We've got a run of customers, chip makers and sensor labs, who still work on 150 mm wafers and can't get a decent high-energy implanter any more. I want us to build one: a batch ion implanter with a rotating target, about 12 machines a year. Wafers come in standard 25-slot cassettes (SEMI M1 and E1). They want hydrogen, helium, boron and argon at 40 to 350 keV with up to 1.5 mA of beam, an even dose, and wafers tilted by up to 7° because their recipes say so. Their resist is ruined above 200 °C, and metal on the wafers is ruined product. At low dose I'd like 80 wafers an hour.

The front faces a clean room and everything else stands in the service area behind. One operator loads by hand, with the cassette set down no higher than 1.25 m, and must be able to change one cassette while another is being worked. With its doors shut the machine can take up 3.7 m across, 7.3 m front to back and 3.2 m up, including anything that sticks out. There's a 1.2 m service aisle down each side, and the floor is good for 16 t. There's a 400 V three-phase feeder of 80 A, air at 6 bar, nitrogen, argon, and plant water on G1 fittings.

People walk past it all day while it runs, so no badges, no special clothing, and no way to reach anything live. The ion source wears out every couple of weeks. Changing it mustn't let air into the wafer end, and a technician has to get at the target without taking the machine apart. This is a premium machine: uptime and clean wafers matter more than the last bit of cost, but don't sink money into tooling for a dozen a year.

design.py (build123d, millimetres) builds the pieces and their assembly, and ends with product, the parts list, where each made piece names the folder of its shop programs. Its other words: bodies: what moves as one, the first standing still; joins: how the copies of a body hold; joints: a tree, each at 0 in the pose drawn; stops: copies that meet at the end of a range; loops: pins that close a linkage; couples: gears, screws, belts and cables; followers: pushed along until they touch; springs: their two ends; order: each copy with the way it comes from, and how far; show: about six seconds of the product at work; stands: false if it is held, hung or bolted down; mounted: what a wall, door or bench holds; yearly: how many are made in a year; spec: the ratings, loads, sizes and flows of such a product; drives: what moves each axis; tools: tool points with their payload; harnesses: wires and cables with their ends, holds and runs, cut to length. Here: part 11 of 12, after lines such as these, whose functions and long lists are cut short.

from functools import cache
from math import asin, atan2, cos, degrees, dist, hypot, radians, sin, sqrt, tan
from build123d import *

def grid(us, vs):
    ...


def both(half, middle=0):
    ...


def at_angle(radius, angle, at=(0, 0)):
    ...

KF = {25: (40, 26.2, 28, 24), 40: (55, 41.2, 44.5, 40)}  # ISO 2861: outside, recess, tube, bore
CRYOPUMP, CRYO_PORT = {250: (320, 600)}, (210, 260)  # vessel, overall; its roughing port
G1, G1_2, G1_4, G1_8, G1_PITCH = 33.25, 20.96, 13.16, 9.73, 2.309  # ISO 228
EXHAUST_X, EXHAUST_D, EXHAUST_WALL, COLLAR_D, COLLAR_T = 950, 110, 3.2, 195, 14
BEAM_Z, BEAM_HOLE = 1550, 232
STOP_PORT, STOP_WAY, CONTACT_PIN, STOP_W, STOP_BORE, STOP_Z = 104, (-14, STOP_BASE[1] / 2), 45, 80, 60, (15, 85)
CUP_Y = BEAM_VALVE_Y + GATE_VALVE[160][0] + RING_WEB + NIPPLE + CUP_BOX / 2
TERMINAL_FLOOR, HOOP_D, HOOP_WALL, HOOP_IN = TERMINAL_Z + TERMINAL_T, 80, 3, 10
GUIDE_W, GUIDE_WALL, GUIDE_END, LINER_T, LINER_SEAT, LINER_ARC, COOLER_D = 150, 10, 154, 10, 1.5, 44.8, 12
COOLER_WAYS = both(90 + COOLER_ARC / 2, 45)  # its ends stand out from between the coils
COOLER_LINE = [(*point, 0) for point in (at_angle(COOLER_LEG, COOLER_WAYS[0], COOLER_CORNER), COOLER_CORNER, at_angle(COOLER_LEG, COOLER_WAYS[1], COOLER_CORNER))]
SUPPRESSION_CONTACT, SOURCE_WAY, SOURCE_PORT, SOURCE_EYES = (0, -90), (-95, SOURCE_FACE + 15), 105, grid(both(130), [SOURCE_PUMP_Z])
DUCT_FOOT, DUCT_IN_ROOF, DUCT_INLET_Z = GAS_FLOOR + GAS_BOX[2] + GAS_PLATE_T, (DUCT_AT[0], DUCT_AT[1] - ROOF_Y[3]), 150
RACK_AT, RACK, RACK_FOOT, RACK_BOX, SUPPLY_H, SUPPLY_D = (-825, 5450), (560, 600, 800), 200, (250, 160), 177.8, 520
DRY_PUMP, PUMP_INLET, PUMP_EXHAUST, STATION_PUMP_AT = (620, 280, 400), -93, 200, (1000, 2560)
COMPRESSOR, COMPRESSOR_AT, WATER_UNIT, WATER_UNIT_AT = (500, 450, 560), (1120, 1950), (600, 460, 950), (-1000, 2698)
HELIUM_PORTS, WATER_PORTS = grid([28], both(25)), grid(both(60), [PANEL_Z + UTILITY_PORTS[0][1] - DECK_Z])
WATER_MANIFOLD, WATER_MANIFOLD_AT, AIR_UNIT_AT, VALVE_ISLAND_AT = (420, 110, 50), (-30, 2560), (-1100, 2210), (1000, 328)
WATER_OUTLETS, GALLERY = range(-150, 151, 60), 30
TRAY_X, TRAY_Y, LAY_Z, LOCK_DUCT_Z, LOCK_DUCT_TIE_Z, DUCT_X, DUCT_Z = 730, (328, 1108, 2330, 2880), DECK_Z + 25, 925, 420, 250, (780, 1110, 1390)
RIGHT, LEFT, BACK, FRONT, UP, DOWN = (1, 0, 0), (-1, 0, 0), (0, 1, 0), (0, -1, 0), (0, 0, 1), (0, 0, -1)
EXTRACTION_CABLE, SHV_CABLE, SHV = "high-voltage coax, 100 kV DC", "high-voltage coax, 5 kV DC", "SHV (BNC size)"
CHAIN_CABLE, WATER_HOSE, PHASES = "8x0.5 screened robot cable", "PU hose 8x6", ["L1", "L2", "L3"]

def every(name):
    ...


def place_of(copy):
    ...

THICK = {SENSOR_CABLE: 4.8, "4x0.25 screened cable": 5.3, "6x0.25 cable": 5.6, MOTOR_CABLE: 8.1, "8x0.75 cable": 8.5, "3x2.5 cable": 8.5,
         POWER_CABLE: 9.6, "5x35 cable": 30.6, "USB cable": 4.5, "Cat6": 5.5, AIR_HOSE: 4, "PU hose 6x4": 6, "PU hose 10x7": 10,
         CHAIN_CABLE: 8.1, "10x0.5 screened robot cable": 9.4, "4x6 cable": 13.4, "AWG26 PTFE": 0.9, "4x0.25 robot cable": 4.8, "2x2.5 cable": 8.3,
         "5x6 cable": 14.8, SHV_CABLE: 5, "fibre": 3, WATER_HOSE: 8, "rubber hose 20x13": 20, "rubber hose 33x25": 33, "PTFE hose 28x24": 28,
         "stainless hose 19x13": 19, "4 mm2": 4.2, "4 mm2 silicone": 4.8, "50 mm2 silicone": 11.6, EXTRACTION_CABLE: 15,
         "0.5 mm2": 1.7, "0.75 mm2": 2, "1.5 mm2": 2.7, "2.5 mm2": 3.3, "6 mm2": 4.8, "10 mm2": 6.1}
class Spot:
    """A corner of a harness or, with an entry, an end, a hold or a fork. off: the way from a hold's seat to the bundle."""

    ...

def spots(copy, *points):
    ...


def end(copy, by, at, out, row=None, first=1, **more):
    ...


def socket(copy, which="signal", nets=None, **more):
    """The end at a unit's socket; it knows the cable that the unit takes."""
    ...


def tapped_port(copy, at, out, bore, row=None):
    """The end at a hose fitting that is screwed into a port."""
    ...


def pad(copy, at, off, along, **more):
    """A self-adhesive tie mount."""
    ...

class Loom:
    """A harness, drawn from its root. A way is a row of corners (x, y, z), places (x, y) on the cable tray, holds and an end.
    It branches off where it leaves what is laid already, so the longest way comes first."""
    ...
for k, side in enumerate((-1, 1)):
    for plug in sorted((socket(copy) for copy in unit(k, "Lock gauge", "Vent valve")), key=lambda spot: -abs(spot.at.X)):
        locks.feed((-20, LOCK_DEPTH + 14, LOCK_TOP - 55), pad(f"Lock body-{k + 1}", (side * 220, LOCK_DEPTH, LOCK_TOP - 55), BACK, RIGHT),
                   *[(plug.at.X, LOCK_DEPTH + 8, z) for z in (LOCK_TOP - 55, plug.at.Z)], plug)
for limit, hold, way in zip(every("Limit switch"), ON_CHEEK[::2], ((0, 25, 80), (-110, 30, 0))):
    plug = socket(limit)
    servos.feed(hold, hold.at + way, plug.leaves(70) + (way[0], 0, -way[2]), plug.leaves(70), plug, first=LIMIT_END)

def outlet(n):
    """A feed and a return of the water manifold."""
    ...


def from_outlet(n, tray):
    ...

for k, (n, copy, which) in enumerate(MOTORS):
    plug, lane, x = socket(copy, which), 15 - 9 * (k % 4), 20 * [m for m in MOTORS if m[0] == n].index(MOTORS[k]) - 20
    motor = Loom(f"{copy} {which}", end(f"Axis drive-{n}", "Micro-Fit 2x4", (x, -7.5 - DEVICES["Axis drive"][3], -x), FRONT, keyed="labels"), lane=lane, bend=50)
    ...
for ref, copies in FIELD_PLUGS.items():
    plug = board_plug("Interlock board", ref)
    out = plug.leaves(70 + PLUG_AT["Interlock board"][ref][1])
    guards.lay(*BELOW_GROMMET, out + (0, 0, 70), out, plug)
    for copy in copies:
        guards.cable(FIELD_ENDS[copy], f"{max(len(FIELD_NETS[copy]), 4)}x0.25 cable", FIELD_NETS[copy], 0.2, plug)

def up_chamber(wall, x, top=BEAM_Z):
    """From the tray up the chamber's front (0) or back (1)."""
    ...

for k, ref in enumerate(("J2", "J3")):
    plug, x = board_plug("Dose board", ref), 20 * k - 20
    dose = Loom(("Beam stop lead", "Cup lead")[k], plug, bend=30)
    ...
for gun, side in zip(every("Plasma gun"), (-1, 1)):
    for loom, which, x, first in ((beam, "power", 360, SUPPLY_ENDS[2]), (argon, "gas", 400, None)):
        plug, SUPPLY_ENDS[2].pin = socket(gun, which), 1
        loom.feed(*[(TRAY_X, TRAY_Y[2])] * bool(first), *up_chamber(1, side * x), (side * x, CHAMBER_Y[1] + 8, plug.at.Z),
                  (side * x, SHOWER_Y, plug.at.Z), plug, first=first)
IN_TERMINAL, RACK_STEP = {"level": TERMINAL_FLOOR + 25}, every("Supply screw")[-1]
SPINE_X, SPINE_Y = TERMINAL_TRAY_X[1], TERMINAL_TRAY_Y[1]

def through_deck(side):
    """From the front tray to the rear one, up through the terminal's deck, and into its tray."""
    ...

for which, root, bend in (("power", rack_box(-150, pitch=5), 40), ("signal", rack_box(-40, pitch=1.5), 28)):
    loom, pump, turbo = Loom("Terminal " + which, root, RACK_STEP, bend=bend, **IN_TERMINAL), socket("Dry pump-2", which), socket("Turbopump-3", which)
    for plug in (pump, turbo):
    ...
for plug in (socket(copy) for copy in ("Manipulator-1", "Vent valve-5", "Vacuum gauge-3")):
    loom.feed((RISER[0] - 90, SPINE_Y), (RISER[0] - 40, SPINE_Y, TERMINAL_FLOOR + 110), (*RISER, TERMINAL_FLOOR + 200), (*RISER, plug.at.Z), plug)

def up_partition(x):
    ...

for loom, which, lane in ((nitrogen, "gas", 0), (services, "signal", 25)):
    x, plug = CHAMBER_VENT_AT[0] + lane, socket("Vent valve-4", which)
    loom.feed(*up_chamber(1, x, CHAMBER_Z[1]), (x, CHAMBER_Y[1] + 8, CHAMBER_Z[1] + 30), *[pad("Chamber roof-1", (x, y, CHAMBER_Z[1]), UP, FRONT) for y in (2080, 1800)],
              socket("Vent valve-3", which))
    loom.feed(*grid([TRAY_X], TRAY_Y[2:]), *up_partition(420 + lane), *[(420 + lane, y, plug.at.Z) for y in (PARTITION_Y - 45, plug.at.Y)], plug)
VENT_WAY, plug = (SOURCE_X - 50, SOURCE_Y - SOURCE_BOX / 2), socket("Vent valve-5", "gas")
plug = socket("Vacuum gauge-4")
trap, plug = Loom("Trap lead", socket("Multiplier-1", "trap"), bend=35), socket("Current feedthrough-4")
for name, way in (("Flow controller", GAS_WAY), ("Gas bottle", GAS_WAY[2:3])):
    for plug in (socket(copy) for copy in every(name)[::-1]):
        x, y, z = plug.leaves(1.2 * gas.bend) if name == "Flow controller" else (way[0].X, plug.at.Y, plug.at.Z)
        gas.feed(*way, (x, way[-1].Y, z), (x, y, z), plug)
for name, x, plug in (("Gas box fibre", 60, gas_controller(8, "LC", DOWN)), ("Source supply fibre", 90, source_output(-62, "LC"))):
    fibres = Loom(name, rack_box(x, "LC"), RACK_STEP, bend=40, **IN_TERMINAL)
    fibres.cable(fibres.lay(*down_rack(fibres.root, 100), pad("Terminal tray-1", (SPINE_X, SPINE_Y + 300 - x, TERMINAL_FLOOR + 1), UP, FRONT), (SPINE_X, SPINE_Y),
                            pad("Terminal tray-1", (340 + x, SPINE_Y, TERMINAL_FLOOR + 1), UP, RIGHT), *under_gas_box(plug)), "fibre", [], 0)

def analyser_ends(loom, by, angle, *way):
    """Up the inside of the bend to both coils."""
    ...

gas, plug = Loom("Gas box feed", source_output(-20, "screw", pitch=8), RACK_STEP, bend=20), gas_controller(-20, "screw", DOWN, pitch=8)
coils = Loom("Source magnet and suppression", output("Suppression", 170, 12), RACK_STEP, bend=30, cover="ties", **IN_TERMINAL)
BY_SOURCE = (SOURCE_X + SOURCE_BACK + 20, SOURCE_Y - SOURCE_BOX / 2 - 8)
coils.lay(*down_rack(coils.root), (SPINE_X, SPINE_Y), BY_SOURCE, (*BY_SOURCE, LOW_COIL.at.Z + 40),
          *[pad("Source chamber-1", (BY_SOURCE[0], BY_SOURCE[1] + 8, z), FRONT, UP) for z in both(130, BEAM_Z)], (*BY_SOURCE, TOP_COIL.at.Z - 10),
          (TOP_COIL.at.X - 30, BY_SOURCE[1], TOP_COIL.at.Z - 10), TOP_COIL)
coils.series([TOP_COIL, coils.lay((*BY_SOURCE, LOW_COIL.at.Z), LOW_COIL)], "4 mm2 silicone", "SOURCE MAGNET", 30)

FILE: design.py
SUPPRESSION, plug = end("Suppression supply-1", SHV, (110, SUPPLY_D + 20, SUPPLY_H / 2), BACK), socket("Current feedthrough-3")
coils.lay(coils.root.at + (120, 0, -200), SUPPRESSION.leaves(70) - (0, 0, 90), SUPPRESSION.leaves(70), SUPPRESSION)
coils.feed((*BY_SOURCE, plug.at.Z - 150), plug.leaves(120), plug, first=SUPPRESSION)

# Cooling water. Deionised, it also insulates the hoses to the terminal
water = Loom("Beam stop water", outlet(1), bend=40, cover="ties")

for side in (-1, 1):
    port = tapped_port("Beam stop base-1", (side * STOP_PORT, *STOP_WAY), (side, 0, 0), G1_8)
    water.cable(water.lay(*from_outlet(1, TRAY_Y[2]), *grid([TRAY_X], TRAY_Y[2:0:-1]), *up_chamber(0, side * 330), (side * 330, port.at.Y, port.at.Z), port), WATER_HOSE,
                ["BEAM STOP FEED" if side < 0 else "BEAM STOP RETURN"], 0)
Loom("Flag cup water", outlet(5), bend=40, cover="ties").feed(*from_outlet(5, TRAY_Y[3]), *up_partition(340), (300, CUP_Y + 60, BEAM_Z + 400),
                                                              socket("Cup rod-1", "water", free=650))
water = Loom("Pump water", outlet(2), bend=40, cover="ties")
COOLED = [socket(copy, "water") for copy in ("Helium compressor-1", "Dry pump-1")]
water.lay(*from_outlet(2, TRAY_Y[2]), (TRAY_X - 60, TRAY_Y[2]), (TRAY_X + 40, TRAY_Y[2], COOLED[0].at.Z), (COOLED[0].at.X, TRAY_Y[2], COOLED[0].at.Z), COOLED[0])
water.lay((TRAY_X - 70, TRAY_Y[2]), (TRAY_X, TRAY_Y[2]), (TRAY_X, COOLED[1].at.Y), (TRAY_X + 10, COOLED[1].at.Y + 80, COOLED[1].at.Z), COOLED[1].leaves(80), COOLED[1])
water.series(COOLED, WATER_HOSE, "PUMP WATER")
water = Loom("Analyser water", outlet(3), bend=40, cover="ties")
COILS = analyser_ends(water, "fitting", 60, *from_outlet(3, TRAY_Y[3]), *through_deck(-1)[:-1])
OVER_DECK = Vector(through_deck(-1)[-2])
INLET, OUTLET = (tapped_port("Guide cooler-1", at, (*at_angle(1, way), 0), COOLER_D, UP) for at, way in zip(COOLER_LINE[::2], COOLER_WAYS))
water.lay(OVER_DECK, (395, 4700, OVER_DECK.Z), (440, INLET.at.Y - 40, OVER_DECK.Z), INLET.leaves(48) - (0, 0, 200), INLET.leaves(48), INLET)
water.lay(OVER_DECK, (OUTLET.leaves(48).X, OUTLET.leaves(48).Y, OVER_DECK.Z), OUTLET.leaves(48), OUTLET)
water.series([*COILS, INLET], WATER_HOSE, "ANALYSER WATER", last=OUTLET)
water = Loom("Source water", outlet(4), bend=40, cover="ties")
PORTS, pump = [tapped_port("Source body-1", (x, *SOURCE_WAY), (x / SOURCE_PORT, 0, 0), G1_8) for x in both(SOURCE_PORT)], socket("Dry pump-2", "water")
BELOW = [Vector(port.leaves(90).X, port.leaves(90).Y, TERMINAL_FLOOR + 110) for port in PORTS]
water.lay(*from_outlet(4, TRAY_Y[3]), *through_deck(1), *[(x, SPINE_Y, IN_TERMINAL["level"]) for x in (360, BELOW[0].X - 20)], BELOW[0], PORTS[0].leaves(90), PORTS[0])
water.lay(BELOW[0] + (0, 0, 60), BELOW[1] + (0, -170, 150), PORTS[1].leaves(75) - (0, 0, 85), PORTS[1].leaves(75), PORTS[1])
ROUND_PUMP = place_of("Dry pump-2").position + (DRY_PUMP[0] / 2, 0, 110)
water.lay(BELOW[0] + (0, 0, 60), ROUND_PUMP + (10, -200, 0), pad("Dry pump-2", ROUND_PUMP, RIGHT, BACK), ROUND_PUMP + (10, 215, 0), pump.leaves(75), pump)
for k, (a, b) in enumerate(((water.root, PORTS[0]), (PORTS[1], pump), (pump, water.root)), 1):
    water.cable(b, WATER_HOSE, [f"SOURCE WATER {k}"], 0, a)


def hose(name, kind, first, *way, after="Interlock board-1"):
    loom = Loom(name, first, after, bend=4 * THICK[kind])
    loom.cable(loom.lay(*way), kind, [name.upper()], 0)


for k, ((y, z), way) in enumerate(zip(WATER_PORTS, ("feed", "return"))):
    plant, loop = (end("Water unit-1", "fitting", (side * (WATER_UNIT[0] / 2 + 35), y, z), (side, 0, 0)) for side in (-1, 1))
    wall = min(every("Utility bulkhead"), key=lambda copy: abs(place_of(copy).position.Y - plant.at.Y))
    hose("Plant water " + way, "rubber hose 33x25", plant, tapped_port(wall, (0, 0, -35), DOWN, 25), after="@left wall")
    hose("Manifold " + way, "rubber hose 20x13", loop, tapped_port("Water manifold-1", (-WATER_MANIFOLD[0] / 2, both(GALLERY)[k], WATER_MANIFOLD[2] / 2), LEFT, G1_2))
    u, v = HELIUM_PORTS[k]
    hose("Helium " + way, "stainless hose 19x13", end("Helium compressor-1", "fitting", (u, v, COMPRESSOR[2] + 40), UP),
         end("Cryopump-1", "fitting", (v, -105, CRYOPUMP[250][0] + 110), FRONT))
EXHAUSTS = [tapped_port(copy, (PUMP_EXHAUST, 0, DRY_PUMP[2]), UP, KF[25][1]) for copy in every("Dry pump")]
hose("Station exhaust", "PTFE hose 28x24", EXHAUSTS[0], EXHAUSTS[0].at + (0, 0, 1500), *spots("Exhaust collar-1", (EXHAUST_D / 2 - 17, 0, -300)),
     pad("Exhaust collar-1", *spots("Exhaust collar-1", (EXHAUST_D / 2, 0, 20)), LEFT, UP),
     Spot(*spots("Exhaust collar-1", (EXHAUST_D / 2 - 17, 0, 58)), {"by": "open", "out": DOWN}), after="Exhaust collar-1")
VENT = tapped_port("Exhaust duct-1", (0, EXHAUST_D / 2, DUCT_INLET_Z), BACK, KF[25][3])
hose("Source exhaust", "PTFE hose 28x24", EXHAUSTS[1], (EXHAUSTS[1].at.X, EXHAUSTS[1].at.Y, VENT.at.Z - 220), VENT.leaves(250), VENT, after=RACK_STEP)
